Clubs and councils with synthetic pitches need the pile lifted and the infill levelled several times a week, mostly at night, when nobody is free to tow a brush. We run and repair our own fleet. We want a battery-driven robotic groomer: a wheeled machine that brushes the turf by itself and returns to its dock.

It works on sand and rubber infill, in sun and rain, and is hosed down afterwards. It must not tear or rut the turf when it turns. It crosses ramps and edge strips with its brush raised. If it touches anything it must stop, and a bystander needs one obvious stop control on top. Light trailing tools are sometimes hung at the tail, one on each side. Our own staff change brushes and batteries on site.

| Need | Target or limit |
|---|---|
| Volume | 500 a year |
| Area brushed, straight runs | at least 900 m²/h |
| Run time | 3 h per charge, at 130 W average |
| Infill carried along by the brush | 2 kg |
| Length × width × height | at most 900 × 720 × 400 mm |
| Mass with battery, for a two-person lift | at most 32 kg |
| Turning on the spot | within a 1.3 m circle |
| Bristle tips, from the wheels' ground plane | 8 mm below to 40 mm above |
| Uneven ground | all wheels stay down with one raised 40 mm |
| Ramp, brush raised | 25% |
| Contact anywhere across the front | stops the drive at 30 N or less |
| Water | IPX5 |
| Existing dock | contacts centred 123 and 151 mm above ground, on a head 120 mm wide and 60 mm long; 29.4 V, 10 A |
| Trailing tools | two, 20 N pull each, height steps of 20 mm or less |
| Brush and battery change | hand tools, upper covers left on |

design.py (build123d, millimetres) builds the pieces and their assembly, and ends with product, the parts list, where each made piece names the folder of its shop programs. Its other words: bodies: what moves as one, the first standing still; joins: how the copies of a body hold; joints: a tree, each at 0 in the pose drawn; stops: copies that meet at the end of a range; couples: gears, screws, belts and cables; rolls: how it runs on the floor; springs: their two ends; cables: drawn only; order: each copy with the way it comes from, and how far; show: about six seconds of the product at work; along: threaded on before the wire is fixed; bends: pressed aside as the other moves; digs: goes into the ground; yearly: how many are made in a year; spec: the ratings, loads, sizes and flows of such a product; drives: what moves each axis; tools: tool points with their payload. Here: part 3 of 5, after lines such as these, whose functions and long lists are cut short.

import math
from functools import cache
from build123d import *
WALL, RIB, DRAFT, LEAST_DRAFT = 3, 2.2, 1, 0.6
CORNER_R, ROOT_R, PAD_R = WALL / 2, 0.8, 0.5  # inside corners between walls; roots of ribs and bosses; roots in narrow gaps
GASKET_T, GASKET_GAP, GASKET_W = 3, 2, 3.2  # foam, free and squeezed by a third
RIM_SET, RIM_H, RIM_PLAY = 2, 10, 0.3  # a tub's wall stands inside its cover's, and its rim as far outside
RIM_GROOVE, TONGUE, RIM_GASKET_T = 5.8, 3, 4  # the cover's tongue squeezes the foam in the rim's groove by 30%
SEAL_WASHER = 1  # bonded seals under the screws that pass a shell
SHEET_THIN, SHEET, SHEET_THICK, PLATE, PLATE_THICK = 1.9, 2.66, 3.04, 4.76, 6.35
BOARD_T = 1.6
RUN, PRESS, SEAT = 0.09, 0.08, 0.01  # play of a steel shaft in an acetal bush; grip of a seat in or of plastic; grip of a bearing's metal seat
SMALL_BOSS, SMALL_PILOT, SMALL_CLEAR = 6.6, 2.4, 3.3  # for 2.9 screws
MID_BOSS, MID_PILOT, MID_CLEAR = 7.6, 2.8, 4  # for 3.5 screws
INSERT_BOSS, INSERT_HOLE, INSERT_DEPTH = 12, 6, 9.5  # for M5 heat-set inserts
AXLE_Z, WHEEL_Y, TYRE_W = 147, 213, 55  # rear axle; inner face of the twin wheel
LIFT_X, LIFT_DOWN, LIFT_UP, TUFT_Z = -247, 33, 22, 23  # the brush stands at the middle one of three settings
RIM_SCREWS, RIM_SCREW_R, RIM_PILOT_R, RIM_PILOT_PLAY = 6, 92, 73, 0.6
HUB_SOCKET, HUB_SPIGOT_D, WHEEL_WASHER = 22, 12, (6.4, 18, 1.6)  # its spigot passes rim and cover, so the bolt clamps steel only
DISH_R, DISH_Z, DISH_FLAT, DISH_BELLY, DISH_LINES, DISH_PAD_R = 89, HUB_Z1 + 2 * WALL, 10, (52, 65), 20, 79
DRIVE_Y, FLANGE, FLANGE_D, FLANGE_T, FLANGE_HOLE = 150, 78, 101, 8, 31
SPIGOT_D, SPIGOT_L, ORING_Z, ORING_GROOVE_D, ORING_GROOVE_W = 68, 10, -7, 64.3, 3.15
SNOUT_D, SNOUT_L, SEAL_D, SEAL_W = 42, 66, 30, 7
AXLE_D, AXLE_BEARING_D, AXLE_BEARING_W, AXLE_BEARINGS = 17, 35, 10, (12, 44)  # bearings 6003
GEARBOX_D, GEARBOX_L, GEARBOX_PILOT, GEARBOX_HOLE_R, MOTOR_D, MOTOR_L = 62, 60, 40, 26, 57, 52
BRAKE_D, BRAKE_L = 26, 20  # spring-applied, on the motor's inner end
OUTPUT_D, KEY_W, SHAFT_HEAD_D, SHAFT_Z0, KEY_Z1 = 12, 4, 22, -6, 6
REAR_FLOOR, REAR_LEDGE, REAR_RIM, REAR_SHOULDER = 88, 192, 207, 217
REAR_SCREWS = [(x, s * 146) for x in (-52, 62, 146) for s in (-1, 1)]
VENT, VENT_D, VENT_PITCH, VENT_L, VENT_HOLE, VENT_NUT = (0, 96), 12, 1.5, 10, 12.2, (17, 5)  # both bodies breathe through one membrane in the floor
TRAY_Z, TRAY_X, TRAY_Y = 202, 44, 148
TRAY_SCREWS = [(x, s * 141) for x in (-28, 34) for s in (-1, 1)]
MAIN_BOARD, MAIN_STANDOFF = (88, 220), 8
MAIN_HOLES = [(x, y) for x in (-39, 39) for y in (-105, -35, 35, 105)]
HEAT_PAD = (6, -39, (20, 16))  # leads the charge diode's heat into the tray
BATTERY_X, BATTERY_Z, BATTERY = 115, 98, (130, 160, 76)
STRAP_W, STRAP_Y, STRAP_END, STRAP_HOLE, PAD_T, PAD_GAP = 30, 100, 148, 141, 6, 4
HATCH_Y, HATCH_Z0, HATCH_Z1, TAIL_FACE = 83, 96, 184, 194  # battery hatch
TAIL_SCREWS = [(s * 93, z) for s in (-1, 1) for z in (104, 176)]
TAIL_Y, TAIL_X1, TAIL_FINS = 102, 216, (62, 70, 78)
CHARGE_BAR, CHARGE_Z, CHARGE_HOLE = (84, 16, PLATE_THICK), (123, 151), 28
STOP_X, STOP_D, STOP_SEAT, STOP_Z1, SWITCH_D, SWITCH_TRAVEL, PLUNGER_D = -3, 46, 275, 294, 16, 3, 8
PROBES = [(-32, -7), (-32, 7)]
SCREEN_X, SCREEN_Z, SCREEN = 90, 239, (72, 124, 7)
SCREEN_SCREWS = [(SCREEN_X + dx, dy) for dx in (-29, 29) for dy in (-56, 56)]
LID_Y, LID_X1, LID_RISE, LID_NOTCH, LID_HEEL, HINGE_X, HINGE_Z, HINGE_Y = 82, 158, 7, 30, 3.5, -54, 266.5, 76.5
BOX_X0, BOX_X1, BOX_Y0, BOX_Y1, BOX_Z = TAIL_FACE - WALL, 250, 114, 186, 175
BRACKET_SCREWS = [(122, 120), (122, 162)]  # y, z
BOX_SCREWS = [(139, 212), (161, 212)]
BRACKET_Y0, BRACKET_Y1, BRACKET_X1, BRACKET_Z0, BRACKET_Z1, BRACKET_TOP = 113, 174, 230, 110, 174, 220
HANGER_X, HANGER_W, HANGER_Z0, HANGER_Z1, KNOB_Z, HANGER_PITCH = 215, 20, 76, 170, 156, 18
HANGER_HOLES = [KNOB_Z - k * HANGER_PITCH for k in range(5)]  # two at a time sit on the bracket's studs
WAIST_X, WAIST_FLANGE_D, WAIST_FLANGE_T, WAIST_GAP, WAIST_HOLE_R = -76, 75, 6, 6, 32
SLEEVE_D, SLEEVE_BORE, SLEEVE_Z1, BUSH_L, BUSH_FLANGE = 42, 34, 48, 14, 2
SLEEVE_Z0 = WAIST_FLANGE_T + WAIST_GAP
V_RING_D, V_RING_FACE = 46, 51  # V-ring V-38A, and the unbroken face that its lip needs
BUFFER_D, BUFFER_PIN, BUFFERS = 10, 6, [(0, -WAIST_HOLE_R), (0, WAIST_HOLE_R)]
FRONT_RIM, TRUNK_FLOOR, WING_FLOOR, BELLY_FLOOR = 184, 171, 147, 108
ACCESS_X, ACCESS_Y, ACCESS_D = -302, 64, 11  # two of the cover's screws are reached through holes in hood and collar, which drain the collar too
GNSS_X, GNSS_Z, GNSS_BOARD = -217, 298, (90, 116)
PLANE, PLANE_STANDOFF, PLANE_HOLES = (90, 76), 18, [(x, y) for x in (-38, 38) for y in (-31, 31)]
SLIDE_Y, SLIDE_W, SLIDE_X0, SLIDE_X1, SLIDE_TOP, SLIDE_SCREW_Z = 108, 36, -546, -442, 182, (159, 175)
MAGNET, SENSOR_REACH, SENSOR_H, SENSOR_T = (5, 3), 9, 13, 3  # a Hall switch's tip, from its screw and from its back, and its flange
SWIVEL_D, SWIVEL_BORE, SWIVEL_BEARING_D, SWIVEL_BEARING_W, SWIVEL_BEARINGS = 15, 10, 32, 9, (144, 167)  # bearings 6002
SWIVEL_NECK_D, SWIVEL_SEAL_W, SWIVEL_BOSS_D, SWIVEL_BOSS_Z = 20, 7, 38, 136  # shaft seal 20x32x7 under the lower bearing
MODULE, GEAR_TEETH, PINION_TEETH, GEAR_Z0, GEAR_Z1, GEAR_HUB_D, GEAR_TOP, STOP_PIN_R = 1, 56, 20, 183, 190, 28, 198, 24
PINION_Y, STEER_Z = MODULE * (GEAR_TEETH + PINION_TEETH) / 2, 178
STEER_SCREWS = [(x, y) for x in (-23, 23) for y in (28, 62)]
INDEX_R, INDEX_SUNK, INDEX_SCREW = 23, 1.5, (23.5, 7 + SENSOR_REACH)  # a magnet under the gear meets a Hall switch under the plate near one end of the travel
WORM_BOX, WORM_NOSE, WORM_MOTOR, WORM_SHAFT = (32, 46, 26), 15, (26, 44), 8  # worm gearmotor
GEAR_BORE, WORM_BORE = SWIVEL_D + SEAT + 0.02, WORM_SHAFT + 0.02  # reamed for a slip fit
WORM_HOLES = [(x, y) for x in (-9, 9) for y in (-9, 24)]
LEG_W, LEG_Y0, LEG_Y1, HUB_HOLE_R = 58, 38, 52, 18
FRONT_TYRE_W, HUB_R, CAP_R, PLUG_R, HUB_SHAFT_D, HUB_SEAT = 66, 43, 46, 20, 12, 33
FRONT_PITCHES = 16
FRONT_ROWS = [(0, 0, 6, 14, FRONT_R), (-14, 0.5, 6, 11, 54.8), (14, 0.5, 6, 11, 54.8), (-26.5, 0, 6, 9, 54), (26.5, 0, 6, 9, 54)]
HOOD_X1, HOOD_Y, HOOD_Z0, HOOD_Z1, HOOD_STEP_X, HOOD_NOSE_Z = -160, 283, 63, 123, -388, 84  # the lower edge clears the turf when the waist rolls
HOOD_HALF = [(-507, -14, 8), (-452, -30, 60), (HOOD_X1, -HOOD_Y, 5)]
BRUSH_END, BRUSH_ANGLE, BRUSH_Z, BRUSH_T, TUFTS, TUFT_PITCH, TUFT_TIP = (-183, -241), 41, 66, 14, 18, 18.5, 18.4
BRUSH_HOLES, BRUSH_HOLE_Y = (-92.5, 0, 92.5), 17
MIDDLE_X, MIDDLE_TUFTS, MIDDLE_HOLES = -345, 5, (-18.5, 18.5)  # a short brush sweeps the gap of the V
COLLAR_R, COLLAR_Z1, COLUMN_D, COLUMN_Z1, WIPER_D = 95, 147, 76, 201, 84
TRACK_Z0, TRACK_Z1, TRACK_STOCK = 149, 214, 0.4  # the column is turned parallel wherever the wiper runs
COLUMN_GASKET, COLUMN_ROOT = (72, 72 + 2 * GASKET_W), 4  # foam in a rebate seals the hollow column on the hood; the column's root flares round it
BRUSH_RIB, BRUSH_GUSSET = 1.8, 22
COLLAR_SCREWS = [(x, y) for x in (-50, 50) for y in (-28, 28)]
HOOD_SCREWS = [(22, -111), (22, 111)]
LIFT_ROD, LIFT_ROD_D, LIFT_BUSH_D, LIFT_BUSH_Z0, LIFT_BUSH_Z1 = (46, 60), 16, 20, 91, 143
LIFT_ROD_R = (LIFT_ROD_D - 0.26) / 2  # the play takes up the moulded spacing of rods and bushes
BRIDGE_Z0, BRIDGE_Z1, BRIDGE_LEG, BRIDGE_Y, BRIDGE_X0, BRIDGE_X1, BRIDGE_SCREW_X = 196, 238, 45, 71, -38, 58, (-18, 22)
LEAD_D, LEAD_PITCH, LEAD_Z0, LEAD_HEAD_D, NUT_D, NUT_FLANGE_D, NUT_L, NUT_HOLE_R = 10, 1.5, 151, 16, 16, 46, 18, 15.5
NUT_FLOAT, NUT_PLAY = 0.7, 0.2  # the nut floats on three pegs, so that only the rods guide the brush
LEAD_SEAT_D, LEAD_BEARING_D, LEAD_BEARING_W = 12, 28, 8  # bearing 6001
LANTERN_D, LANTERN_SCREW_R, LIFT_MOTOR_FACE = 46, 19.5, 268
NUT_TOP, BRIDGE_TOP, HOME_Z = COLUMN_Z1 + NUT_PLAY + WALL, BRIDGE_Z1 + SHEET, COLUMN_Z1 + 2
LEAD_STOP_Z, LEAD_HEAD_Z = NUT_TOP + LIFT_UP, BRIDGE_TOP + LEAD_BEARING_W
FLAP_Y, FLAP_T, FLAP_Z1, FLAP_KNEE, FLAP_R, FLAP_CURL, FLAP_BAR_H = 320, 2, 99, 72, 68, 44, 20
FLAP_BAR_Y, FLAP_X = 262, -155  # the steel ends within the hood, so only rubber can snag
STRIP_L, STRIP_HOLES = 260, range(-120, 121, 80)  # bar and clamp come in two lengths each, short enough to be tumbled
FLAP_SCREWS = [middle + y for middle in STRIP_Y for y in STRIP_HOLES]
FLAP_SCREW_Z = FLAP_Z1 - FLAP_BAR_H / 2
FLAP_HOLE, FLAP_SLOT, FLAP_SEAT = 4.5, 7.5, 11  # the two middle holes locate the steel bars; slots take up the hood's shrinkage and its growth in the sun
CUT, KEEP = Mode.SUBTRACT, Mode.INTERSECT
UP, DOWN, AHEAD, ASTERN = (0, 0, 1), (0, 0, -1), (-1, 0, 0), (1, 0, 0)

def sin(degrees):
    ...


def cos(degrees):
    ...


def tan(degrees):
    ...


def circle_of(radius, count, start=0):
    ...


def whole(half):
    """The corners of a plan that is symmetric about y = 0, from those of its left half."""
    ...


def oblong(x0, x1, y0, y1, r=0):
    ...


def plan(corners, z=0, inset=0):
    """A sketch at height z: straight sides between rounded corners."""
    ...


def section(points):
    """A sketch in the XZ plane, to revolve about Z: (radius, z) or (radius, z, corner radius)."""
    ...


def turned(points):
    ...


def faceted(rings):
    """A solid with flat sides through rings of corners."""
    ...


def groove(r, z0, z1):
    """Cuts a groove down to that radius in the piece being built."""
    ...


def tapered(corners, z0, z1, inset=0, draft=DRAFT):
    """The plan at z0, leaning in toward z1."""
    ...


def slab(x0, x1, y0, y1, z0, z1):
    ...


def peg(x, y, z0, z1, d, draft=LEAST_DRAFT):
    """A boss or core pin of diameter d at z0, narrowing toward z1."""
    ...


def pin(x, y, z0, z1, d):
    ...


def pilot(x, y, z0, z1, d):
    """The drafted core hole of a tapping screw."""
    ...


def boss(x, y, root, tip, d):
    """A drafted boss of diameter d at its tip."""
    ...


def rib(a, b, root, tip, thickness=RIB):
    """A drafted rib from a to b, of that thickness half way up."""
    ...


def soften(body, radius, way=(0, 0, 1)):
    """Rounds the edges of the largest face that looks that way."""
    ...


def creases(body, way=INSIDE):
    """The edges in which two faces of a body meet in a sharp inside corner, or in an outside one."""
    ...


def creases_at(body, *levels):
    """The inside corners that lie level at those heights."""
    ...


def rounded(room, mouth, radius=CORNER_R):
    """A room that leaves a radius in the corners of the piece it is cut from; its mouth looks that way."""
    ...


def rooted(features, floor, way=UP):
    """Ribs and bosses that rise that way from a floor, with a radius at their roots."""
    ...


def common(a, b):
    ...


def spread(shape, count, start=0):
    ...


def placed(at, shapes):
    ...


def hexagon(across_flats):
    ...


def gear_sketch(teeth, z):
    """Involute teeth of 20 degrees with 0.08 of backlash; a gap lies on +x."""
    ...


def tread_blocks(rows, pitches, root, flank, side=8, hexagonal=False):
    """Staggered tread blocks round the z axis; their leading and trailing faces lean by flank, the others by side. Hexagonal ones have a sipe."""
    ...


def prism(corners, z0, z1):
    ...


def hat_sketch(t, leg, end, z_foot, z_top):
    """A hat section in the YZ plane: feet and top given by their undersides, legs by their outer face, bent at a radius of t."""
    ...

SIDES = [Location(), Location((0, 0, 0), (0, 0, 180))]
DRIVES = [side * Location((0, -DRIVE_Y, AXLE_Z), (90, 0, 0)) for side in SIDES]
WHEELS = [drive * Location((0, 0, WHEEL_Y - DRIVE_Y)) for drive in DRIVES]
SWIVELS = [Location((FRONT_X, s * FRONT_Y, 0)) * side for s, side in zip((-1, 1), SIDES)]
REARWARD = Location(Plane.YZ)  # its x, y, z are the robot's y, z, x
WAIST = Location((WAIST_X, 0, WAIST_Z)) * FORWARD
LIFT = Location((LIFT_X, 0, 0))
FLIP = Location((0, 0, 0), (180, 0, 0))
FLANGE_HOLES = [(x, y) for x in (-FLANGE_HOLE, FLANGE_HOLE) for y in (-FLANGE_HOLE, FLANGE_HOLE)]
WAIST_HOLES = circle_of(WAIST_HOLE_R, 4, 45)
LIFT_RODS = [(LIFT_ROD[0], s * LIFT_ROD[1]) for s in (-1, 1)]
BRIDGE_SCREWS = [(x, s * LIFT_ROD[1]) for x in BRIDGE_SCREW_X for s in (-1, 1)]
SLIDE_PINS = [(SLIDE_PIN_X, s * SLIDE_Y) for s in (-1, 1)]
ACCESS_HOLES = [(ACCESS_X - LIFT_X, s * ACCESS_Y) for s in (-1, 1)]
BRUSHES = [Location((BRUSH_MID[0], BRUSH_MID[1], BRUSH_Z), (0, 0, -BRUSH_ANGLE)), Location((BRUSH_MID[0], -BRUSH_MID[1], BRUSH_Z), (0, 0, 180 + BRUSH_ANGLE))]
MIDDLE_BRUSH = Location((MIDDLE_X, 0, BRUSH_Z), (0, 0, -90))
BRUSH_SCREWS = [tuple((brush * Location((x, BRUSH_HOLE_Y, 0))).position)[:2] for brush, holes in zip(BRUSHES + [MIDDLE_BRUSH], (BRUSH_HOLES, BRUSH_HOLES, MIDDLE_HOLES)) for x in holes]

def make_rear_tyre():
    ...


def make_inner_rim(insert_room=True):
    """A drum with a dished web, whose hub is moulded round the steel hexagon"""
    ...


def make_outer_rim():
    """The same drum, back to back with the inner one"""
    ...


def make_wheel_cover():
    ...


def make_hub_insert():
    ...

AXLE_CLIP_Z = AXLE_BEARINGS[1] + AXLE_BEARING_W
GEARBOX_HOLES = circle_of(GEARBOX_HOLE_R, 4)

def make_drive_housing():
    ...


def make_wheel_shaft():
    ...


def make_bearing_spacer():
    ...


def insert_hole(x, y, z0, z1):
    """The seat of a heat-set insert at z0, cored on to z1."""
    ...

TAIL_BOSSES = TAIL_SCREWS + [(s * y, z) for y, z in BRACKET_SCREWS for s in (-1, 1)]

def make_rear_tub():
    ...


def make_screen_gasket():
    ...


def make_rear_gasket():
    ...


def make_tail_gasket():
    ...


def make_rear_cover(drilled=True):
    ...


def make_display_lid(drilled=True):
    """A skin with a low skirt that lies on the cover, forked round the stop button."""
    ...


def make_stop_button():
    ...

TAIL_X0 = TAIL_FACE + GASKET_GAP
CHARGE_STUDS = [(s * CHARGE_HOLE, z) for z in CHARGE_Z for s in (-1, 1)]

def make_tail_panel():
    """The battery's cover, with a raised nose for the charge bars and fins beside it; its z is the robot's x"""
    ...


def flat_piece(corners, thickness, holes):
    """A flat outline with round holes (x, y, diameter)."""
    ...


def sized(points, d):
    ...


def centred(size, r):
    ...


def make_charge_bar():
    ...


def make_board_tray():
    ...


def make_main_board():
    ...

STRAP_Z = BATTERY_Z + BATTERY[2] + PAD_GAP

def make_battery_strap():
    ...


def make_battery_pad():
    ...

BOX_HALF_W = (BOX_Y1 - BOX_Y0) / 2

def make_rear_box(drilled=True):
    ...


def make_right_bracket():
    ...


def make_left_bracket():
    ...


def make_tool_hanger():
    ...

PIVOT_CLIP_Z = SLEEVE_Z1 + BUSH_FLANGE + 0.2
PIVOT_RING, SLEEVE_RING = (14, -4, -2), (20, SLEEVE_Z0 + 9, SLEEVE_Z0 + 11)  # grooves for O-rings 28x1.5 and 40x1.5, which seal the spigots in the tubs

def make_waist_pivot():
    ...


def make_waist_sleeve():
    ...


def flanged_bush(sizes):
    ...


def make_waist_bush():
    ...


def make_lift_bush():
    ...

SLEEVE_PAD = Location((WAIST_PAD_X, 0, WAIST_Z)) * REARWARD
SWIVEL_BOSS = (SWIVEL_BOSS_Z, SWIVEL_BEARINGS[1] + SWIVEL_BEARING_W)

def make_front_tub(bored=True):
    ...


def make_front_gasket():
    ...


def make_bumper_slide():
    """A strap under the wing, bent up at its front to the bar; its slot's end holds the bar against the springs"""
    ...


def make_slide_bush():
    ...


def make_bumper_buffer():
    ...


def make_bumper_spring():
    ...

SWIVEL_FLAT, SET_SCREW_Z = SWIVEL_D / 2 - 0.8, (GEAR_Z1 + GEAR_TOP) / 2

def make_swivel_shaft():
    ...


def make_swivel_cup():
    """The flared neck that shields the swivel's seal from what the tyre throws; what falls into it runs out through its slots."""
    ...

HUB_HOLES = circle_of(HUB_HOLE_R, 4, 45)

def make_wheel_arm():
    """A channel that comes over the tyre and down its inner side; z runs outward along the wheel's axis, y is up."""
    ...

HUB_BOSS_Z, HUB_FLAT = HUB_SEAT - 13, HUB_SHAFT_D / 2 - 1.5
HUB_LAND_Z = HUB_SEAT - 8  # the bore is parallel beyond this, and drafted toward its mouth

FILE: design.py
def make_front_hub():
    """A drum that reaches back over the motor; its domed end is the wheel's cap."""
    w, lean = FRONT_TYRE_W / 2, FRONT_TYRE_W * tan(LEAST_DRAFT)
    with BuildPart() as hub:
        revolve(section([(0, HUB_BOSS_Z), (9.4, HUB_BOSS_Z), (9.6, HUB_SEAT - WALL, ROOT_R), (PLUG_R + 2.6, HUB_SEAT - WALL), (PLUG_R + 2.8, w + 4.5, CORNER_R), (HUB_R - 9, w + 3, 20), (HUB_R - 3.8, w, 2), (HUB_R - 3.8 + lean, -w),
                         (HUB_R - lean, -w), (HUB_R, w), (CAP_R, w), (CAP_R, w + 1.8), (HUB_R - 5, w + 6, 24), (PLUG_R, w + 7.5), (PLUG_R, HUB_SEAT), (0, HUB_SEAT)]), Axis.Z)
        under_cap = turned([(0, 0), (HUB_R - 2, 0), (HUB_R - 2, w + 1), (HUB_R - 7, w + 4.2), (PLUG_R + 1.4, w + 6), (PLUG_R + 1.4, HUB_SEAT - 1), (0, HUB_SEAT - 1)])
        add(spread(common(rib((9, 0), (HUB_R - 2.6, 0), w + 7, HUB_BOSS_Z + 1), under_cap), 6))
        fillet(creases(hub.part) - creases_at(hub.part, w, HUB_SEAT), ROOT_R)
        for end, draft in ((HUB_SEAT + 1, 0), (HUB_BOSS_Z - 1, -LEAST_DRAFT)):  # for the motor's D shaft
            add(common(peg(0, 0, HUB_LAND_Z, end, HUB_SHAFT_D + 0.1, draft), tapered(oblong(-9, HUB_FLAT + 0.05, -9, 9), HUB_LAND_Z, end, draft=draft)), mode=CUT)
    return hub.part


def make_hub_plug():
    z = FRONT_TYRE_W / 2 + 7.5
    with BuildPart() as plug:
        revolve(section([(0, z + 2), (10, z + 1.8, 30), (PLUG_R - 2, z - 1.2), (PLUG_R - 1.8, HUB_SEAT), (PLUG_R + 0.45, HUB_SEAT), (PLUG_R + 0.4, HUB_SEAT + 3), (PLUG_R - 0.1, z + 1, 1.5), (10, z + 4.2, 34), (0, z + 4.2)]), Axis.Z)
    return plug.part


def make_front_tyre():
    w = FRONT_TYRE_W / 2
    with BuildPart() as tyre:
        revolve(section([(HUB_R - 0.8, -w), (49.5, -w, 3), (54, 0, 150), (49.5, w - 0.1, 3), (HUB_R - 0.2, w - 0.1)]), Axis.Z)
        add(tread_blocks(FRONT_ROWS, FRONT_PITCHES, 48, 35))
    return tyre.part


GEAR_BLANK = [(9.5, SWIVEL_BOSS[1]), (9.5, GEAR_Z0), (MODULE * (GEAR_TEETH / 2 + 1), GEAR_Z0), (MODULE * (GEAR_TEETH / 2 + 1), GEAR_Z1), (GEAR_HUB_D / 2, GEAR_Z1), (GEAR_HUB_D / 2, GEAR_TOP - 0.5), (GEAR_HUB_D / 2 - 0.5, GEAR_TOP)]
PINION_BLANK = [(MODULE * (PINION_TEETH / 2 + 1), GEAR_Z0), (MODULE * (PINION_TEETH / 2 + 1), GEAR_Z1), (8, GEAR_Z1), (8, GEAR_TOP - 0.5), (7.5, GEAR_TOP)]


def spur_gear(blank, teeth, bore):
    """A turned blank with hobbed teeth, and an M4 set screw on its -y side."""
    tip = MODULE * (teeth / 2 + 1)
    with BuildPart() as gear:
        revolve(section([(bore / 2, blank[0][1]), *blank, (bore / 2, GEAR_TOP)]), Axis.Z)
        with BuildSketch(Plane.XY.offset(GEAR_Z0)):
            Circle(tip + 1)
            add(gear_sketch(teeth, 0), mode=CUT)
        extrude(amount=GEAR_Z1 - GEAR_Z0, mode=CUT)
        add(Solid.make_cylinder(2, tip, Plane((0, 0, SET_SCREW_Z), z_dir=(0, -1, 0))), mode=CUT)
    return gear.part


def make_steering_gear():
    blank = spur_gear(GEAR_BLANK, GEAR_TEETH, GEAR_BORE)
    with BuildPart() as gear:
        add(blank)
        with Locations((0, -STOP_PIN_R, GEAR_Z1)):
            Hole(2, GEAR_Z1 - GEAR_Z0)
        add(pin(0, INDEX_R, GEAR_Z0, GEAR_Z0 + INDEX_SUNK, MAGNET[0] + 0.1), mode=CUT)
    return gear.part


def make_steering_pinion():
    return spur_gear(PINION_BLANK, PINION_TEETH, WORM_BORE)


STEER_PLATE = ([(-29, 4.2, 2), (-12, 4.2, 2), (-8, 13, 4), (8, 13, 4), (12, 4.2, 2), (29, 4.2, 2), (29, 69, 5), (-29, 69, 5)], SHEET_THICK,  # its edge meets the gear's stop pin
               sized(STEER_SCREWS, 4) + [(s * INDEX_SCREW[0], INDEX_SCREW[1], 3) for s in (-1, 1)] + [(x, PINION_Y + y, d) for x, y, d in sized(WORM_HOLES, 3.4) + [(0, 0, 12.2)]])


def make_steering_plate():
    return flat_piece(*STEER_PLATE)


# ================================================================ brush and lift; the lift's pieces stand on the column's axis
def hood_skin(inset=0):
    """The V-shaped hood's outside, or the room inside it; its nose steps down under the front tub's belly."""
    z = HOOD_Z0 - bool(inset)
    steps = slab(-520, -140, -300, 300, z - 1, HOOD_NOSE_Z - inset).fuse(tapered(oblong(HOOD_STEP_X, -140, -300, 300), z, HOOD_Z1 - inset, inset, 3))
    body = common(tapered(whole(HOOD_HALF), z, HOOD_Z1 + 3, inset, LEAST_DRAFT), steps.clean())
    return body if inset else soften(body, 3.5)

def hood_holes():
    slot = lambda y: prism(centred((FLAP_SLOT, FLAP_HOLE), 2), FLAP_X - WALL - 1, FLAP_X + 1).moved(Location((y, FLAP_SCREW_Z, 0)))
    return placed(REARWARD, [slot(y) if abs(y) > min(map(abs, FLAP_SCREWS)) else pin(y, FLAP_SCREW_Z, FLAP_X - WALL - 1, FLAP_X + 1, FLAP_HOLE) for y in FLAP_SCREWS])


def flap_bar_room():
    """Inside the step in the hood's rear wall: drafted, with a flat seat for the flap's bar at each screw"""
    room = tapered(oblong(HOOD_X1 - 9, FLAP_X - WALL, -FLAP_BAR_Y - 1, FLAP_BAR_Y + 1), FLAP_Z1 + 0.5, HOOD_Z0 - 1, -0.2, -LEAST_DRAFT)
    return rounded(room, DOWN, ROOT_R).cut(*(slab(FLAP_X - WALL, FLAP_X, y - FLAP_SEAT / 2, y + FLAP_SEAT / 2, FLAP_SCREW_Z - 4, FLAP_Z1 + 1) for y in FLAP_SCREWS))


def brush_ribs():
    """Each brush's bosses are tied to one another and across to the hood's wall, and the bar lies on these ribs"""
    roof, seat, y = HOOD_Z1 - 1.5 - BRUSH_Z, BRUSH_T, BRUSH_HOLE_Y
    blades = lambda holes, out, back: [rib((x, y - out), (x, y + back), roof, seat, BRUSH_RIB) for x in holes] + [rib((holes[0], y), (holes[-1], y), roof, seat, BRUSH_RIB)]
    sides = [blade for brush in BRUSHES for blade in placed(brush, blades(BRUSH_HOLES, 45, BRUSH_GUSSET))]
    bosses, within = [boss(x, y, HOOD_Z1 - 1.5, BRUSH_Z + BRUSH_T, INSERT_BOSS - 0.4) for x, y in BRUSH_SCREWS], hood_skin(WALL / 2)
    return [common(frame, within) for frame in rooted(bosses + sides + placed(MIDDLE_BRUSH, blades(MIDDLE_HOLES, 60, 0)), HOOD_Z1 - WALL, DOWN)]


def make_hood():
    with BuildPart() as hood:
        add(hood_skin())
        add(slab(HOOD_X1 - 2, FLAP_X, -FLAP_BAR_Y - 4, FLAP_BAR_Y + 4, HOOD_Z0, FLAP_Z1 + WALL + 0.5))  # the rear wall steps out to the flap
        fillet(creases(hood.part), CORNER_R)
        add([rounded(hood_skin(WALL), DOWN), flap_bar_room()], mode=CUT)
        add(brush_ribs())
        add([core for x, y in BRUSH_SCREWS for core in insert_hole(x, y, BRUSH_Z + BRUSH_T, HOOD_Z1 - WALL)] + hood_holes(), mode=CUT)
        add(placed(LIFT, [pin(x, y, HOOD_Z1 - 4, HOOD_Z1 + 1, d) for x, y, d in sized(COLLAR_SCREWS + HOOD_SCREWS, 5.5) + HOOD_OPENINGS]), mode=CUT)
    return hood.part


HOOD_OPENINGS = sized(LIFT_RODS, LIFT_BUSH_D + 8) + sized(ACCESS_HOLES, ACCESS_D)
HOOD_PLATE = (whole([(-70, -66, 8), (5, -124, 8), (70, -124, 8)]), PLATE_THICK, sized(COLLAR_SCREWS + HOOD_SCREWS, 5) + HOOD_OPENINGS)


def make_hood_plate():
    return flat_piece(*HOOD_PLATE)


NUT_HOLES = circle_of(NUT_HOLE_R, 3)
COLUMN_TRACK = [(COLUMN_D / 2 - 0.8, TRACK_Z1), (COLUMN_D / 2, TRACK_Z1 - 3), (COLUMN_D / 2, TRACK_Z0)]


def make_lift_collar(machined=True):
    """The round collar, with the column that rises from it into the front tub."""
    r, floor, hole = COLUMN_D / 2, HOOD_Z1 + WALL, NUT_D / 2 + NUT_FLOAT + 0.1
    lean = lambda z: (TRACK_Z1 - z) * tan(LEAST_DRAFT)
    seat, rebate, root = HOOD_Z1 + GASKET_GAP, COLUMN_GASKET[1] / 2 + RIM_PLAY, r + TRACK_STOCK + lean(floor + COLUMN_ROOT)
    with BuildPart() as collar:
        revolve(section([(r - WALL + lean(seat), seat), (rebate, seat), (rebate + RIM_PLAY, HOOD_Z1),
                         (COLLAR_R, HOOD_Z1), (COLLAR_R - 0.4, COLLAR_Z1, 1.4), (COLLAR_R - 3.6, COLLAR_Z1, 1.4), (COLLAR_R - 4, floor, 1),
                         (root + COLUMN_ROOT, floor, 1), (root, floor + COLUMN_ROOT, 1), (r + TRACK_STOCK, TRACK_Z1), (r - WALL + 0.3, TRACK_Z1), (r - WALL, COLUMN_Z1, 1),
                         (hole, COLUMN_Z1), (hole, COLUMN_Z1 - WALL), (r - WALL, COLUMN_Z1 - WALL, 1)]), Axis.Z)
        # what follows is inside
        frame = spread(rib((r - 0.5, 0), (COLLAR_R - 2, 0), floor - 1, floor + 9), 4)
        reach = math.hypot(*LIFT_ROD)
        chord = math.sqrt((COLLAR_R - 2.6) ** 2 - reach ** 2)
        braces = [rib((r - 0.5, 0), (COLLAR_R - 2, 0), floor - 1, LIFT_BUSH_Z1 - 2), rib((reach, -chord), (reach, chord), floor - 1, LIFT_BUSH_Z1 - 2)]
        frame += [brace.rotate(Axis.Z, math.degrees(math.atan2(y, x))) for x, y in LIFT_RODS for brace in braces]
        add(rooted(frame + [boss(x, y, floor - 1, LIFT_BUSH_Z1, LIFT_BUSH_D + 6) for x, y in LIFT_RODS], floor))
        add([boss(x, y, floor - 1, LIFT_BUSH_Z0, LIFT_BUSH_D + 6) for x, y in LIFT_RODS])
        fillet(creases_at(collar.part, HOOD_Z1), PAD_R)
        add([boss(x, y, COLUMN_Z1 - 1, z, MID_BOSS) for x, y in NUT_HOLES for z in (NUT_TOP, COLUMN_Z1 - 11)] + [boss(*HOME_HOLE, COLUMN_Z1 - 1, HOME_Z, MAGNET[0])])
        add([peg(x, y, HOOD_Z1, z, LIFT_BUSH_D - 1.6, -LEAST_DRAFT) for x, y in LIFT_RODS for z in (LIFT_BUSH_Z0 - 1, COLLAR_Z1)], mode=CUT)  # cored, then reamed
        add([pin(x, y, HOOD_Z1 - 1, COLLAR_Z1, d) for x, y, d in sized(COLLAR_SCREWS, 5.5) + sized(ACCESS_HOLES, ACCESS_D)], mode=CUT)
        add([pilot(x, y, NUT_TOP + 1, COLUMN_Z1 - 12, MID_PILOT + 0.1) for x, y in NUT_HOLES], mode=CUT)
        if machined:
            add([pin(x, y, LIFT_BUSH_Z0, COLLAR_Z1, LIFT_BUSH_D) for x, y in LIFT_RODS], mode=CUT)
            revolve(section([*COLUMN_TRACK, (r + 3, TRACK_Z0), (r + 3, TRACK_Z1)]), Axis.Z, mode=CUT)
    return collar.part


def make_column_gasket():
    return ring(*COLUMN_GASKET, GASKET_T)


LIFT_NUT, NUT_HOLE_D = (LEAD_D, NUT_D, NUT_FLANGE_D, WALL, NUT_L - WALL), MID_BOSS + 2 * NUT_FLOAT


def make_lift_nut():
    blank = flanged_bush(LIFT_NUT)
    with BuildPart() as nut:
        add(blank)
        with Locations(*NUT_HOLES):
            Hole(NUT_HOLE_D / 2)
    return nut.part


LEAD_TOP, LEAD_SOCKET, LEAD_SEAT_R = LIFT_MOTOR_FACE - 3.5, 16, (LEAD_SEAT_D + SEAT) / 2
LEAD_SET_Z, LEAD_RELIEF = LEAD_TOP - 7, (4, LEAD_STOP_Z - 3.15, LEAD_STOP_Z)
LEAD_GROOVE = (5.75, BRIDGE_TOP - 1.1, BRIDGE_TOP)  # for circlip DIN 471 12
LEAD_OUTSIDE = [(LEAD_D / 2 - 1, LEAD_Z0), (LEAD_D / 2, LEAD_Z0 + 1), (LEAD_D / 2, LEAD_STOP_Z), (LEAD_SEAT_R - 0.3, LEAD_STOP_Z), (LEAD_SEAT_R, LEAD_STOP_Z + 0.3), (LEAD_SEAT_R, LEAD_HEAD_Z),
                (LEAD_HEAD_D / 2, LEAD_HEAD_Z), (LEAD_HEAD_D / 2, LEAD_TOP - 0.5), (LEAD_HEAD_D / 2 - 0.5, LEAD_TOP)]


def make_lift_screw():
    """It hangs by its head on a ball bearing; the motor's shaft only turns it"""
    with BuildPart() as screw:
        revolve(section([(0, LEAD_Z0), *LEAD_OUTSIDE, (WORM_BORE / 2, LEAD_TOP), (WORM_BORE / 2, LEAD_TOP - LEAD_SOCKET), (0, LEAD_TOP - LEAD_SOCKET)]), Axis.Z)
        groove(*LEAD_RELIEF)
        groove(*LEAD_GROOVE)
        add(Solid.make_cylinder(2, LEAD_HEAD_D, Plane((0, 0, LEAD_SET_Z), z_dir=(0, -1, 0))), mode=CUT)
    return screw.part


LANTERN_TOP, LANTERN_BORE, LANTERN_WINDOW = LIFT_MOTOR_FACE - SHEET, LEAD_BEARING_D - 3.5, 7
LANTERN_SCREWS = circle_of(LANTERN_SCREW_R, 4)[1:]
LANTERN_OUTSIDE = [(LANTERN_D / 2, BRIDGE_TOP), (LANTERN_D / 2, LANTERN_TOP - 1), (LANTERN_D / 2 - 1, LANTERN_TOP)]
LANTERN_SEAT = [(LEAD_BEARING_D / 2 + 0.5, BRIDGE_TOP), ((LEAD_BEARING_D + SEAT) / 2, BRIDGE_TOP + 0.5), ((LEAD_BEARING_D + SEAT) / 2, LEAD_HEAD_Z), (LANTERN_BORE / 2, LEAD_HEAD_Z)]
LANTERN_MOUTH = [(16, LANTERN_TOP), (16, LANTERN_TOP - 2.5), (LANTERN_BORE / 2, LANTERN_TOP - 2.5)]  # room for the heads of the motor's screws


def make_lift_lantern():
    """It holds the screw's bearing down on the bridge and carries the motor; the set screw is reached through its window"""
    with BuildPart() as lantern:
        revolve(section(LANTERN_OUTSIDE + LANTERN_MOUTH + LANTERN_SEAT[::-1]), Axis.Z)
        add([pin(x, y, BRIDGE_TOP, LANTERN_TOP, 3.4) for x, y in LANTERN_SCREWS], mode=CUT)
        add(Solid.make_cylinder(LANTERN_WINDOW / 2, LANTERN_D, Plane((0, 0, LEAD_SET_Z), z_dir=(1, 0, 0))), mode=CUT)
    return lantern.part


ROD_CLIP_Z, ROD_TAP = LIFT_BUSH_Z0 - BUSH_FLANGE - LIFT_DOWN, 14
ROD_Z0 = ROD_CLIP_Z - 5
LIFT_ROD_OUTSIDE = [(LIFT_ROD_R - 1, ROD_Z0), (LIFT_ROD_R, ROD_Z0 + 1), (LIFT_ROD_R, BRIDGE_Z0 - 0.6), (LIFT_ROD_R - 0.6, BRIDGE_Z0)]
LIFT_ROD_GROOVE = (6, ROD_CLIP_Z - 1.35, ROD_CLIP_Z)  # for E-clip DIN 6799 12
LIFT_ROD_RING = (6.75, BRIDGE_Z0 - 7, BRIDGE_Z0 - 5)  # for O-ring 13x1.5, which seals it in the tub


def make_lift_rod():
    with BuildPart() as rod:
        revolve(section([(0, ROD_Z0), *LIFT_ROD_OUTSIDE, (3, BRIDGE_Z0), (3, BRIDGE_Z0 - ROD_TAP), (2.5, BRIDGE_Z0 - ROD_TAP), (2.5, BRIDGE_Z0 - ROD_TAP - 3), (0, BRIDGE_Z0 - ROD_TAP - 4.5)]), Axis.Z)
        groove(*LIFT_ROD_GROOVE)
        groove(*LIFT_ROD_RING)
    return rod.part


LIFT_MOTOR_HOLES = [(y, x) for x, y in WORM_HOLES]
HOME_HOLE = (-29, 0)
HOME_SCREW = (HOME_HOLE[0], SENSOR_REACH)
BRIDGE_TOP_HOLES, BRIDGE_TAPPED = [(0, 0, LANTERN_BORE), (*HOME_HOLE, 10.5)], LANTERN_SCREWS + [HOME_SCREW]
BRIDGE_FOOT_HOLES = sized(LIFT_RODS, 6.6) + sized(BRIDGE_SCREWS, 5)
MOTOR_PLATE = (whole([(-LANTERN_D / 2 - 1, -LANTERN_D / 2 - 1, 20), (30, -LANTERN_D / 2 - 1, 6)]), SHEET, sized(LIFT_MOTOR_HOLES + LANTERN_SCREWS, 3.4) + [(0, 0, 12.2)])


def make_lift_bridge():
    with BuildPart() as bridge:
        extrude(hat_sketch(SHEET, BRIDGE_LEG, BRIDGE_Y, BRIDGE_Z0, BRIDGE_Z1).moved(Location((BRIDGE_X0, 0, 0))), BRIDGE_X1 - BRIDGE_X0, (1, 0, 0))
        add([pin(x, y, BRIDGE_Z0 - 1, BRIDGE_Z1 + 4, d) for x, y, d in BRIDGE_TOP_HOLES + sized(BRIDGE_TAPPED, 3) + BRIDGE_FOOT_HOLES], mode=CUT)
    return bridge.part


def make_motor_plate():
    return flat_piece(*MOTOR_PLATE)


FLAP_STRIP = centred((STRIP_L, FLAP_BAR_H), 2)
FLAP_BAR = (FLAP_STRIP, PLATE, [(y, 0, 4) for y in STRIP_HOLES])  # the nut bar inside the hood
FLAP_CLAMP = (FLAP_STRIP, SHEET, [(y, 0, FLAP_HOLE) for y in STRIP_HOLES])


def make_flap_bar():
    return flat_piece(*FLAP_BAR)


def make_flap_clamp():
    return flat_piece(*FLAP_CLAMP)


def make_flap():
    """A rubber skirt that hangs straight and curls to the rear."""
    centre = FLAP_X + FLAP_T + FLAP_R
    spot = lambda r, angle: (centre - r * cos(angle), FLAP_KNEE - r * sin(angle))
    with BuildPart() as flap:
        with BuildSketch(Plane.XZ):
            with BuildLine():
                Polyline(spot(FLAP_R, 0), (FLAP_X + FLAP_T, FLAP_Z1), (FLAP_X, FLAP_Z1), spot(FLAP_R + FLAP_T, 0))
                for r in (FLAP_R, FLAP_R + FLAP_T):
                    ThreePointArc(spot(r, 0), spot(r, FLAP_CURL / 2), spot(r, FLAP_CURL))
                Line(spot(FLAP_R, FLAP_CURL), spot(FLAP_R + FLAP_T, FLAP_CURL))
            make_face()
        extrude(amount=FLAP_Y, both=True)
        add(placed(REARWARD, [pin(y, FLAP_SCREW_Z, FLAP_X - 1, FLAP_X + 3, FLAP_HOLE) for y in FLAP_SCREWS]), mode=CUT)
    return flap.part


def ring(bore, outside, length):
    with BuildPart() as tube:
        revolve(section(oblong(bore / 2, outside / 2, 0, length)), Axis.Z)
    return tube.part


# ================================================================ bought parts, to their catalogue sizes
def revolved(points, *cuts):
    with BuildPart() as part:
        revolve(section(points), Axis.Z)
        if cuts:
            add(list(cuts), mode=CUT)
    return part.part


def shank(d, length, point):
    return [(0, -length), (d / 2 - point[0], -length), (d / 2, point[1] - length), (d / 2, 0)]


def tapping_screw(d, length):
    head, high = {2.9: (5.5, 2.4), 3.5: (6.6, 2.9), 4.2: (8, 3.5)}[d]
    cross = [slab(-a * head, a * head, -b * head, b * head, high / 2, high + 1) for a, b in ((0.25, 0.06), (0.06, 0.25))]
    return revolved(shank(d, length, (0.4 * d, 0.8 * d)) + [(head / 2, 0), (head / 2, 0.58 * high), (0.33 * head, high), (0, high)], *cross)


def button_screw(d, length):
    head, high, key = {3: (5.7, 1.65, 2), 4: (7.6, 2.2, 2.5), 5: (9.5, 2.75, 3), 6: (10.5, 3.3, 4)}[d]
    return revolved(shank(d, length, (0.12 * d, 0.12 * d)) + [(head / 2, 0), (head / 2, 0.15 * high), (0.45 * head, 0.4 * high), (0.24 * head, high), (0, high)], prism(hexagon(key), 0.4 * high, high + 1))


def cap_screw(d, length):
    head, key = {3: (5.5, 2.5), 4: (7, 3), 5: (8.5, 4)}[d]
    return revolved(shank(d, length, (0.12 * d, 0.12 * d)) + [(head / 2, 0), (head / 2, d), (0, d)], prism(hexagon(key), d / 2, d + 1))


def set_screw(length):
    return revolved(shank(4, length, (0.45, 0.45)) + [(0, 0)], prism(hexagon(2), -2, 1))


def stud(d, length):
    return revolved([(0, 0), (d / 2, 0), (d / 2, length - 0.6), (d / 2 - 0.6, length), (0, length)])


def nut(d, across_flats, high, collar=0):
    with BuildPart() as part:
        extrude(plan(hexagon(across_flats)), high)
        if collar:
            add(pin(0, 0, high, high + collar, 0.9 * across_flats))
        Hole(d / 2, 2 * (high + collar))
    return part.part


def insert(d, length=8):
    return revolved(oblong(d / 2, d / 2 + 0.5, -length, 0))


def dowel(d, length):
    return revolved([(0, 0), (d / 2 - 0.3, 0), (d / 2, 0.3), (d / 2, length - 0.3), (d / 2 - 0.3, length), (0, length)])


def open_ring(bore, outside, thickness, gap):
    return revolved(oblong(bore / 2, outside / 2, 0, thickness), slab(-gap / 2, gap / 2, 0, outside, -1, thickness + 1))


def bearing_rings(bore, outside, width):
    split = bore + 0.32 * (outside - bore)
    return ring(bore, split, width), revolved([(split / 2 + 0.05, 0.3), (outside / 2 - 2.4, 0.3), (outside / 2 - 2.4, 0), (outside / 2, 0), (outside / 2, width), (outside / 2 - 2.4, width), (outside / 2 - 2.4, width - 0.3), (split / 2 + 0.05, width - 0.3)])


def lip_seal(bore, outside, width):
    r = bore / 2
    return revolved([(outside / 2, 0), (outside / 2, width), (r + 1, width), (r - 0.15, width / 2), (r + 1, 1), (r + 1.8, 1), (r + 1.8, width - 1.5), (outside / 2 - 1.2, width - 1.5), (outside / 2 - 1.2, 0)])


def o_ring(bore, cord):
    with BuildPart() as part:
        Torus((bore + cord) / 2, cord / 2)
    return part.part


def tapped(points, d, pitch, z0, z1):
    return [{"male": False, "d": d, "pitch": pitch, "from": [x, y, z0], "to": [x, y, z1]} for x, y in points]


def threaded(d, pitch, z0, z1):
    return [{"male": True, "d": d, "pitch": pitch, "from": [0, 0, z0], "to": [0, 0, z1]}]


REAR_MOTOR_END = -SPIGOT_L - GEARBOX_L - MOTOR_L


def rear_gearmotor():
    face, joint = -SPIGOT_L, -SPIGOT_L - GEARBOX_L
    return revolved([(0, REAR_MOTOR_END - BRAKE_L), (BRAKE_D / 2, REAR_MOTOR_END - BRAKE_L), (BRAKE_D / 2, REAR_MOTOR_END), (MOTOR_D / 2 - 2, REAR_MOTOR_END), (MOTOR_D / 2, REAR_MOTOR_END + 2), (MOTOR_D / 2, joint - 6), (GEARBOX_D / 2, joint - 6), (GEARBOX_D / 2, joint), (GEARBOX_D / 2 - 1, joint),
                     (GEARBOX_D / 2 - 1, face - 14), (GEARBOX_D / 2, face - 14), (GEARBOX_D / 2, face), (GEARBOX_PILOT / 2 - 0.02, face), (GEARBOX_PILOT / 2 - 0.02, face + 2.5),
                     (7.55, face + 2.5), (7.55, face - 16), (20.05, face - 16), (20.05, face - 24), (0, face - 24)], *(pin(x, y, face, face - 10, 4) for x, y in GEARBOX_HOLES))


def rear_gearmotor_shaft():
    face = -SPIGOT_L
    with BuildPart() as shaft:
        revolve(section([(0, face - 23.9), (20, face - 23.9), (20, face - 16.1), (7.5, face - 16.1), (7.5, face + 3), (OUTPUT_D / 2 - 0.01, face + 3), (OUTPUT_D / 2 - 0.01, KEY_Z1 + 1), (0, KEY_Z1 + 1)]), Axis.Z)
        add(slab(0, OUTPUT_D / 2 + 2.2, -KEY_W / 2, KEY_W / 2, SHAFT_Z0, KEY_Z1 - 0.5))
    return shaft.part


def worm_gearmotor():
    width, length, high = WORM_BOX
    with BuildPart() as case:
        extrude(plan(oblong(-width / 2, width / 2, -WORM_NOSE, length - WORM_NOSE, 3)), -high)
        add(pin(0, 0, -1, 2.5, 12))
        add(Solid.make_cylinder(WORM_MOTOR[0] / 2 - 0.2, WORM_MOTOR[1], Plane((0, length - WORM_NOSE, -high / 2), z_dir=(0, 1, 0))))
        add([pin(0, 0, 3, -22, WORM_SHAFT + 0.1), pin(0, 0, -11, -17, 18.1), *(pin(x, y, 0, -8, 3) for x, y in WORM_HOLES)], mode=CUT)
    return case.part


def worm_gearmotor_shaft():
    r = WORM_SHAFT / 2
    return revolved([(0, -21.9), (r, -21.9), (r, -16.9), (9, -16.9), (9, -11.1), (r, -11.1), (r, 19), (0, 19)], slab(-r, r, -r - 1, 1 - r, 6, 20))


def hub_gearmotor():
    return revolved([(0, -46), (8, -46), (8, -LEG_Y0), (42, -LEG_Y0), (42, -34.5), (31, -34.5), (31, 14), (29, 16), (14, 16), (14, 18), (8.05, 18), (8.05, 2), (20.05, 2), (20.05, -6), (0, -6)],
                    *(pin(x, y, -LEG_Y0, 11 - LEG_Y0, 4) for x, y in HUB_HOLES))


def hub_gearmotor_shaft():
    end = HUB_SEAT - 0.3
    return revolved([(0, -5.9), (20, -5.9), (20, 1.9), (8, 1.9), (8, HUB_BOSS_Z), (HUB_SHAFT_D / 2, HUB_BOSS_Z), (HUB_SHAFT_D / 2, end), (2.5, end), (2.5, end - 14), (0, end - 14)], slab(HUB_FLAT, 9, -9, 9, HUB_BOSS_Z, 40))


def battery():
    with BuildPart() as pack:
        extrude(plan(centred(BATTERY, 6)), BATTERY[2])
        fillet(pack.edges().group_by(Axis.Z)[-1], 3)
    return pack.part


def touchscreen():
    with BuildPart() as screen:
        extrude(plan(centred(SCREEN, 4)), SCREEN[2] - 3)
        extrude(plan(centred((SCREEN[0] - 6, SCREEN[1] - 22), 2)), SCREEN[2])
        add(pin(0, 0, 1, -7, 18))
        with Locations(*((x - SCREEN_X, y) for x, y in SCREEN_SCREWS)):
            Hole(SMALL_CLEAR / 2)
    return screen.part


def stop_switch():
    return revolved([(0, -26), (7.5, -26), (7.5, -12), (SWITCH_D / 2, -12), (SWITCH_D / 2, 0), (10, 0), (10, 2.5), (4.05, 2.5), (4.05, -4), (5.55, -4), (5.55, -6 - SWITCH_TRAVEL), (0, -6 - SWITCH_TRAVEL)])


def stop_plunger():
    return revolved([(0, -6), (5.5, -6), (5.5, -4), (PLUNGER_D / 2, -4), (PLUNGER_D / 2, STOP_Z1 - 2.4 - STOP_SEAT), (0, STOP_Z1 - 2.4 - STOP_SEAT)])


def membrane_vent():
    """Its O-ring lies under the head, and four ports lead to the membrane; neither ring nor membrane is drawn"""
    with BuildPart() as vent:
        extrude(plan(hexagon(VENT_NUT[0])), 6)
        add(pin(0, 0, 0, -VENT_L, VENT_D))
        add([pin(0, 0, 2, -VENT_L, 7), *spread(slab(5, 11, -2, 2, 3, 4.5), 4)], mode=CUT)
    return vent.part


def hall_switch(high):
    """A flange with its screw hole at the origin; the switch lies in the tip of the nose at its -x end."""
    with BuildPart() as sensor:
        extrude(plan(oblong(-SENSOR_REACH - 2, 4.5, -4.5, 4.5)), SENSOR_T)
        add(slab(-SENSOR_REACH - 2, 2 - SENSOR_REACH, -4.5, 4.5, 0, high))
        Hole(SMALL_CLEAR / 2)
    return sensor.part


def antenna():
    with BuildPart() as patch:
        extrude(plan(centred((45, 45), 4)), 6)
        extrude(plan(centred((36, 36), 3)), 11)
    return patch.part


def lath_brush(tufts, holes):
    """A row of flared tufts in a bar; the bar's +y side takes the screws."""
    end = (tufts - 1) * TUFT_PITCH / 2 + 8
    star = lambda d, z: [(r * cos(k * 22.5), r * sin(k * 22.5), z) for k in range(16) for r in [d / 2 * (0.7 if k % 2 else 1)]]
    tuft = faceted([star(9, 0), star(TUFT_TIP - 1, -18), star(TUFT_TIP, TUFT_Z - BRUSH_Z)])
    with BuildPart() as brush:
        extrude(plan([(-end, -9), (end, -9), (end, 6), (end - 18, 23), (18 - end, 23), (-end, 6)]), BRUSH_T)
        with Locations(*((x, BRUSH_HOLE_Y) for x in holes)):
            Hole(2.75)
        with GridLocations(TUFT_PITCH, 0, tufts, 1):
            add(tuft)
    return brush.part


# ================================================================ assembly
def at(x=0, y=0, z=0, turn=0):
    return Location((x, y, z), (0, 0, turn))


def on(frames, points=((0, 0),), z=0, then=Location()):
    """A place at each point of each frame."""
    return [frame * at(x, y, z) * then for frame in frames for x, y in points]


HERE = [Location()]
OUTER_WHEELS = on(WHEELS, z=2 * TYRE_W, then=FLIP)
PINIONS = on(SWIVELS, [(0, PINION_Y)], then=at(turn=180 + 180 / PINION_TEETH))
SIDEWAYS = Location((0, 0, 0), (90, 0, 0))
LEAD = LIFT * at(turn=90)  # its set screw faces the lantern's window
BOXES = [at(TAIL_FACE, s * (BOX_Y0 + BOX_HALF_W), BOX_Z) * Location((0, 0, 0), (0, -LEAST_DRAFT, 0)) * at(-TAIL_FACE, 0, -BOX_Z) for s in (-1, 1)]
HANGERS = [side * Location((0, -BRACKET_Y1, 0), (90, 0, 0)) * at(-s * HANGER_X) for s, side in zip((-1, 1), SIDES)]
MAIN_Z, PLANE_Z = TRAY_Z + MAIN_STANDOFF, GNSS_Z + BOARD_T + PLANE_STANDOFF
STUD_X0, STUD_L, LUG_T, M5_NUT = TAIL_X1 + CHARGE_BAR[2] - 0.3, 22, 0.8, 4.7  # the charge bars' studs
STUD_NUT_X, WIRED_STUDS = TAIL_X1 - WALL - SEAL_WASHER, [(-CHARGE_HOLE, CHARGE_Z[1]), (CHARGE_HOLE, CHARGE_Z[0])]
SLIDES = [at(0, s * SLIDE_Y) for s in (-1, 1)]
INDEX_SENSORS = [swivel * at(-s * INDEX_SCREW[0], INDEX_SCREW[1], STEER_Z - SENSOR_T, 90) for s, swivel in zip((-1, 1), SWIVELS)]
both = lambda points: [(s * y, z) for s in (-1, 1) for y, z in points]

if __name__ == "__main__":
    tyre, inner_rim, outer_rim, wheel_cover, hub_insert = make_rear_tyre(), make_inner_rim(), make_outer_rim(), make_wheel_cover(), make_hub_insert()
    housing, wheel_shaft, spacer, rear_motor, rear_output = make_drive_housing(), make_wheel_shaft(), make_bearing_spacer(), rear_gearmotor(), rear_gearmotor_shaft()
    charge_bar, box, hanger, waist_bush = make_charge_bar(), make_rear_box(), make_tool_hanger(), make_waist_bush()
    swivel_shaft, cup, arm, hub, plug, front_tyre = make_swivel_shaft(), make_swivel_cup(), make_wheel_arm(), make_front_hub(), make_hub_plug(), make_front_tyre()
    gear, pinion, steering_plate, worm_motor, worm_output = make_steering_gear(), make_steering_pinion(), make_steering_plate(), worm_gearmotor(), worm_gearmotor_shaft()
    hub_motor, hub_output, slide, slide_bush, buffer, spring = hub_gearmotor(), hub_gearmotor_shaft(), make_bumper_slide(), make_slide_bush(), make_bumper_buffer(), make_bumper_spring()
    grommet = revolved([(1.8, -8), (4.8, -8), (5.35, -7), (5.35, 0), (7, 0), (7, 1.5), (1.8, 1.5)])  # seals the hub motor's lead in the hollow shaft; its slit isn't drawn
    lift_rod, lift_bush, brush, sensor, flat_sensor = make_lift_rod(), make_lift_bush(), lath_brush(TUFTS, BRUSH_HOLES), hall_switch(SENSOR_H), hall_switch(SENSOR_T)
    flap_bar, flap_clamp = make_flap_bar(), make_flap_clamp()
    axle_inner, axle_outer = bearing_rings(AXLE_D, AXLE_BEARING_D, AXLE_BEARING_W)
    swivel_inner, swivel_outer = bearing_rings(SWIVEL_D, SWIVEL_BEARING_D, SWIVEL_BEARING_W)
    lead_inner, lead_outer = bearing_rings(LEAD_SEAT_D, LEAD_BEARING_D, LEAD_BEARING_W)
    tapping, button, cap, grub, brass, tube, clip, hex_nut, peg_pin = map(cache, (tapping_screw, button_screw, cap_screw, set_screw, insert, ring, open_ring, nut, dowel))
    axle_seal, swivel_seal = lip_seal(AXLE_D, SEAL_D, SEAL_W), lip_seal(SWIVEL_NECK_D, SWIVEL_BEARING_D, SWIVEL_SEAL_W)
    drive_ring, rod_ring, magnet = o_ring(64, 2.5), o_ring(13, 1.5), dowel(*MAGNET)
    seal_3, seal_4, seal_5 = (ring(*size, SEAL_WASHER) for size in ((3.6, 7.5), (4.9, 8.6), (5.7, 10)))
    knob = revolved([(3, 0), (6, 0), (6, 7.8), (12, 7.8, 1), (12, 13.8, 1.5), (3, 13.8)])
    assembly = Compound(children=[
        # rear body
        at() * make_rear_tub(),  # Rear tub-1
        *[p * brass(5) for p in on(DRIVES, FLANGE_HOLES) + on([WAIST], WAIST_HOLES) + on([REARWARD], TAIL_BOSSES, TAIL_FACE)],  # Rear tub insert
        at(*VENT, REAR_FLOOR) * FLIP * membrane_vent(),  # Vent-1
        at(*VENT, REAR_FLOOR + WALL) * hex_nut(VENT_D, *VENT_NUT),  # Vent nut-1
        at(z=REAR_RIM - RIM_GROOVE) * make_rear_gasket(),  # Rear gasket-1
        at() * make_rear_cover(),  # Rear cover-1
        *[p * seal_4 for p in on(HERE, REAR_SCREWS, REAR_SHOULDER)],  # Rear cover washer
        *[p * tapping(4.2, 16) for p in on(HERE, REAR_SCREWS, REAR_SHOULDER + SEAL_WASHER)],  # Rear cover screw
        at() * make_display_lid(),  # Display lid-1
        *[side * at(0, 2 - HINGE_Y, HINGE_Z) * at(-s * HINGE_X) * SIDEWAYS * peg_pin(3, 8) for s, side in zip((-1, 1), SIDES)],  # Hinge pin
        at(SCREEN_X, 0, SCREEN_Z) * make_screen_gasket(),  # Screen gasket-1
        at(SCREEN_X, 0, SCREEN_Z + GASKET_GAP) * touchscreen(),  # Touchscreen-1
        *[p * tapping(2.9, 13) for p in on(HERE, SCREEN_SCREWS, SCREEN_Z + GASKET_GAP + SCREEN[2] - 3)],  # Screen screw
        at(STOP_X, 0, STOP_SEAT) * stop_switch(),  # Stop switch-1
        at(STOP_X, 0, STOP_SEAT) * stop_plunger(),  # Stop plunger-1
        at(STOP_X, 0, STOP_SEAT - WALL) * FLIP * hex_nut(SWITCH_D, 19, 3),  # Switch nut-1
        at(STOP_X) * make_stop_button(),  # Stop button-1
        *[p * seal_3 for p in on(HERE, PROBES, STOP_SEAT)],  # Probe washer

        *[p * button(3, 10) for p in on(HERE, PROBES, STOP_SEAT + SEAL_WASHER)],  # Rain probe
        *[p * hex_nut(3, 5.5, 2.4) for p in on(HERE, PROBES, STOP_SEAT - WALL, FLIP)],  # Probe nut
        at(z=TRAY_Z) * make_board_tray(),  # Board tray-1
        *[p * tube(3, 4.2, MAIN_STANDOFF) for p in on(HERE, MAIN_HOLES, TRAY_Z)],  # Tray standoff
        *[p * tapping(3.5, 9.5) for p in on(HERE, TRAY_SCREWS, TRAY_Z + SHEET_THIN)],  # Tray screw
        at(*HEAT_PAD[:2], TRAY_Z + SHEET_THIN) * prism(centred(HEAT_PAD[2], 1), 0, 7),  # Heat pad-1
        at(z=MAIN_Z) * make_main_board(),  # Main board-1
        *[p * button(3, 6) for p in on(HERE, MAIN_HOLES, MAIN_Z + BOARD_T)],  # Main board screw
        at(BATTERY_X, 0, BATTERY_Z) * battery(),  # Battery-1
        at(BATTERY_X, 0, STRAP_Z - PAD_T) * make_battery_pad(),  # Battery pad-1
        at(BATTERY_X) * make_battery_strap(),  # Battery strap-1
        *[at(BATTERY_X, y, TRAY_Z + SHEET_THIN) * tapping(3.5, 9.5) for y in (-STRAP_HOLE, STRAP_HOLE)],  # Strap screw
        REARWARD * at(z=TAIL_FACE) * make_tail_gasket(),  # Tail gasket-1
        REARWARD * make_tail_panel(),  # Tail panel-1
        *[p * button(5, 12) for p in on([REARWARD], TAIL_SCREWS, TAIL_X0 + WALL)],  # Tail screw
        *[REARWARD * at(0, z, TAIL_X1) * charge_bar for z in CHARGE_Z],  # Charge bar
        *[p * revolved(shank(5, STUD_L, (0.6, 0.6)) + [(0, 0)]) for p in on([REARWARD], CHARGE_STUDS, STUD_X0)],  # Charge stud
        *[p * seal_5 for p in on([REARWARD], CHARGE_STUDS, STUD_NUT_X)],  # Charge washer
        *[p * hex_nut(5, 8, M5_NUT) for p in on([REARWARD], CHARGE_STUDS, STUD_NUT_X, FLIP)],  # Charge nut
        *[p * tube(5.3, 10, LUG_T) for p in on([REARWARD], WIRED_STUDS, STUD_NUT_X - M5_NUT, FLIP)],  # Ring terminal
        *[p * hex_nut(5, 8, M5_NUT) for p in on([REARWARD], WIRED_STUDS, STUD_NUT_X - M5_NUT - LUG_T, FLIP)],  # Terminal nut
        at() * make_left_bracket(),  # Left bracket-1
        at() * make_right_bracket(),  # Right bracket-1
        *[p * button(5, 10) for p in on([REARWARD], both(BRACKET_SCREWS), TAIL_FACE + SHEET_THICK)],  # Bracket screw
        *[p * box for p in BOXES],  # Rear box
        *[p * button(3, 6) for p in on([REARWARD], both(BOX_SCREWS), BOX_X0, FLIP)],  # Box screw
        *[p * hanger for p in HANGERS],  # Tool hanger
        *[p * stud(6, 20) for p in on(HANGERS, [(0, KNOB_Z)], -SHEET_THICK)],  # Knob stud
        *[p * stud(6, 8) for p in on(HANGERS, [(0, HANGER_HOLES[1])], -SHEET_THICK)],  # Guide stud
        *[p * knob for p in on(HANGERS, [(0, KNOB_Z)], PLATE)],  # Hanger knob
        # rear drives and wheels
        *[p * housing for p in DRIVES],  # Drive housing
        *[p * drive_ring for p in on(DRIVES, z=ORING_Z + ORING_GROOVE_W / 2)],  # Drive O-ring
        *[p * cap(5, 16) for p in on(DRIVES, FLANGE_HOLES, FLANGE_T)],  # Flange screw
        *[p * rear_motor for p in DRIVES],  # Rear gearmotor
        *[p * rear_output for p in DRIVES],  # Rear gearmotor shaft
        *[p * seal_4 for p in on(DRIVES, GEARBOX_HOLES, FLANGE_T)],  # Gearbox washer
        *[p * cap(4, 25) for p in on(DRIVES, GEARBOX_HOLES, FLANGE_T + SEAL_WASHER)],  # Gearbox screw
        *[p * at(z=z) * axle_outer for p in DRIVES for z in AXLE_BEARINGS],  # Axle bearing outer
        *[p * at(z=z) * axle_inner for p in DRIVES for z in AXLE_BEARINGS],  # Axle bearing inner
        *[p * spacer for p in on(DRIVES, z=AXLE_BEARINGS[0] + AXLE_BEARING_W)],  # Bearing spacer
        *[p * clip(31, 37, 1.5, 6) for p in on(DRIVES, z=AXLE_BEARINGS[0] - 1.5)],  # Bore circlip
        *[p * clip(16.2, 20.8, 1, 2) for p in on(DRIVES, z=AXLE_CLIP_Z)],  # Axle circlip
        *[p * axle_seal for p in on(DRIVES, z=SNOUT_L - SEAL_W)],  # Axle seal
        *[p * wheel_shaft for p in DRIVES],  # Wheel shaft
        *[p * hub_insert for p in WHEELS],  # Hub insert
        *[p * inner_rim for p in WHEELS],  # Inner rim
        *[p * outer_rim for p in OUTER_WHEELS],  # Outer rim
        *[p * tyre for pair in zip(WHEELS, OUTER_WHEELS) for p in pair],  # Rear tyre
        *[p * brass(5) for p in on(WHEELS, circle_of(RIM_SCREW_R, RIM_SCREWS, 30), TYRE_W)],  # Rim insert
        *[p * button(5, 10) for p in on(WHEELS, circle_of(RIM_SCREW_R, RIM_SCREWS, 30), TYRE_W + WALL)],  # Rim screw
        *[p * wheel_cover for p in WHEELS],  # Wheel cover
        *[p * tube(*WHEEL_WASHER) for p in on(WHEELS, z=DISH_Z)],  # Wheel washer
        *[p * button(6, 25) for p in on(WHEELS, z=DISH_Z + WHEEL_WASHER[2])],  # Wheel bolt
        # waist
        WAIST * make_waist_pivot(),  # Waist pivot-1
        *[p * button(5, 12) for p in on([WAIST], WAIST_HOLES, WAIST_FLANGE_T)],  # Pivot screw
        *[p * peg_pin(BUFFER_PIN, 18) for p in on([WAIST], BUFFERS)],  # Buffer pin
        *[p * tube(BUFFER_PIN, BUFFER_D, 11.5) for p in on([WAIST], BUFFERS, WAIST_FLANGE_T)],  # Waist buffer
        WAIST * at(z=WAIST_FLANGE_T) * revolved([(18.4, 0), (V_RING_D / 2, 0), (V_RING_D / 2, 2), (21, 3), (V_RING_D / 2, 6.7), (V_RING_D / 2 - 1, 6.7), (20.2, 3.6), (18.4, 3.6)]),  # Waist seal-1
        WAIST * at(z=PIVOT_CLIP_Z) * clip(28.6, 36, 1.5, 3),  # Waist circlip-1
        WAIST * make_waist_sleeve(),  # Waist sleeve-1
        WAIST * at(z=sum(PIVOT_RING[1:]) / 2) * o_ring(28, 1.5),  # Pivot O-ring-1
        WAIST * at(z=sum(SLEEVE_RING[1:]) / 2) * o_ring(40, 1.5),  # Sleeve O-ring-1
        *[p * waist_bush for p in (WAIST * at(z=SLEEVE_Z0), WAIST * at(z=SLEEVE_Z1) * FLIP)],  # Waist bush
        *[p * button(5, 12) for p in on([WAIST], WAIST_HOLES, SLEEVE_Z0, FLIP)],  # Sleeve screw
        # front body and pod
        at() * make_front_tub(),  # Front tub-1
        *[p * brass(5) for p in on([SLEEVE_PAD], WAIST_HOLES) + on(HERE, SLIDE_PINS, WING_FLOOR, FLIP)],  # Front tub insert
        at(z=FRONT_RIM - RIM_GROOVE) * make_front_gasket(),  # Front gasket-1
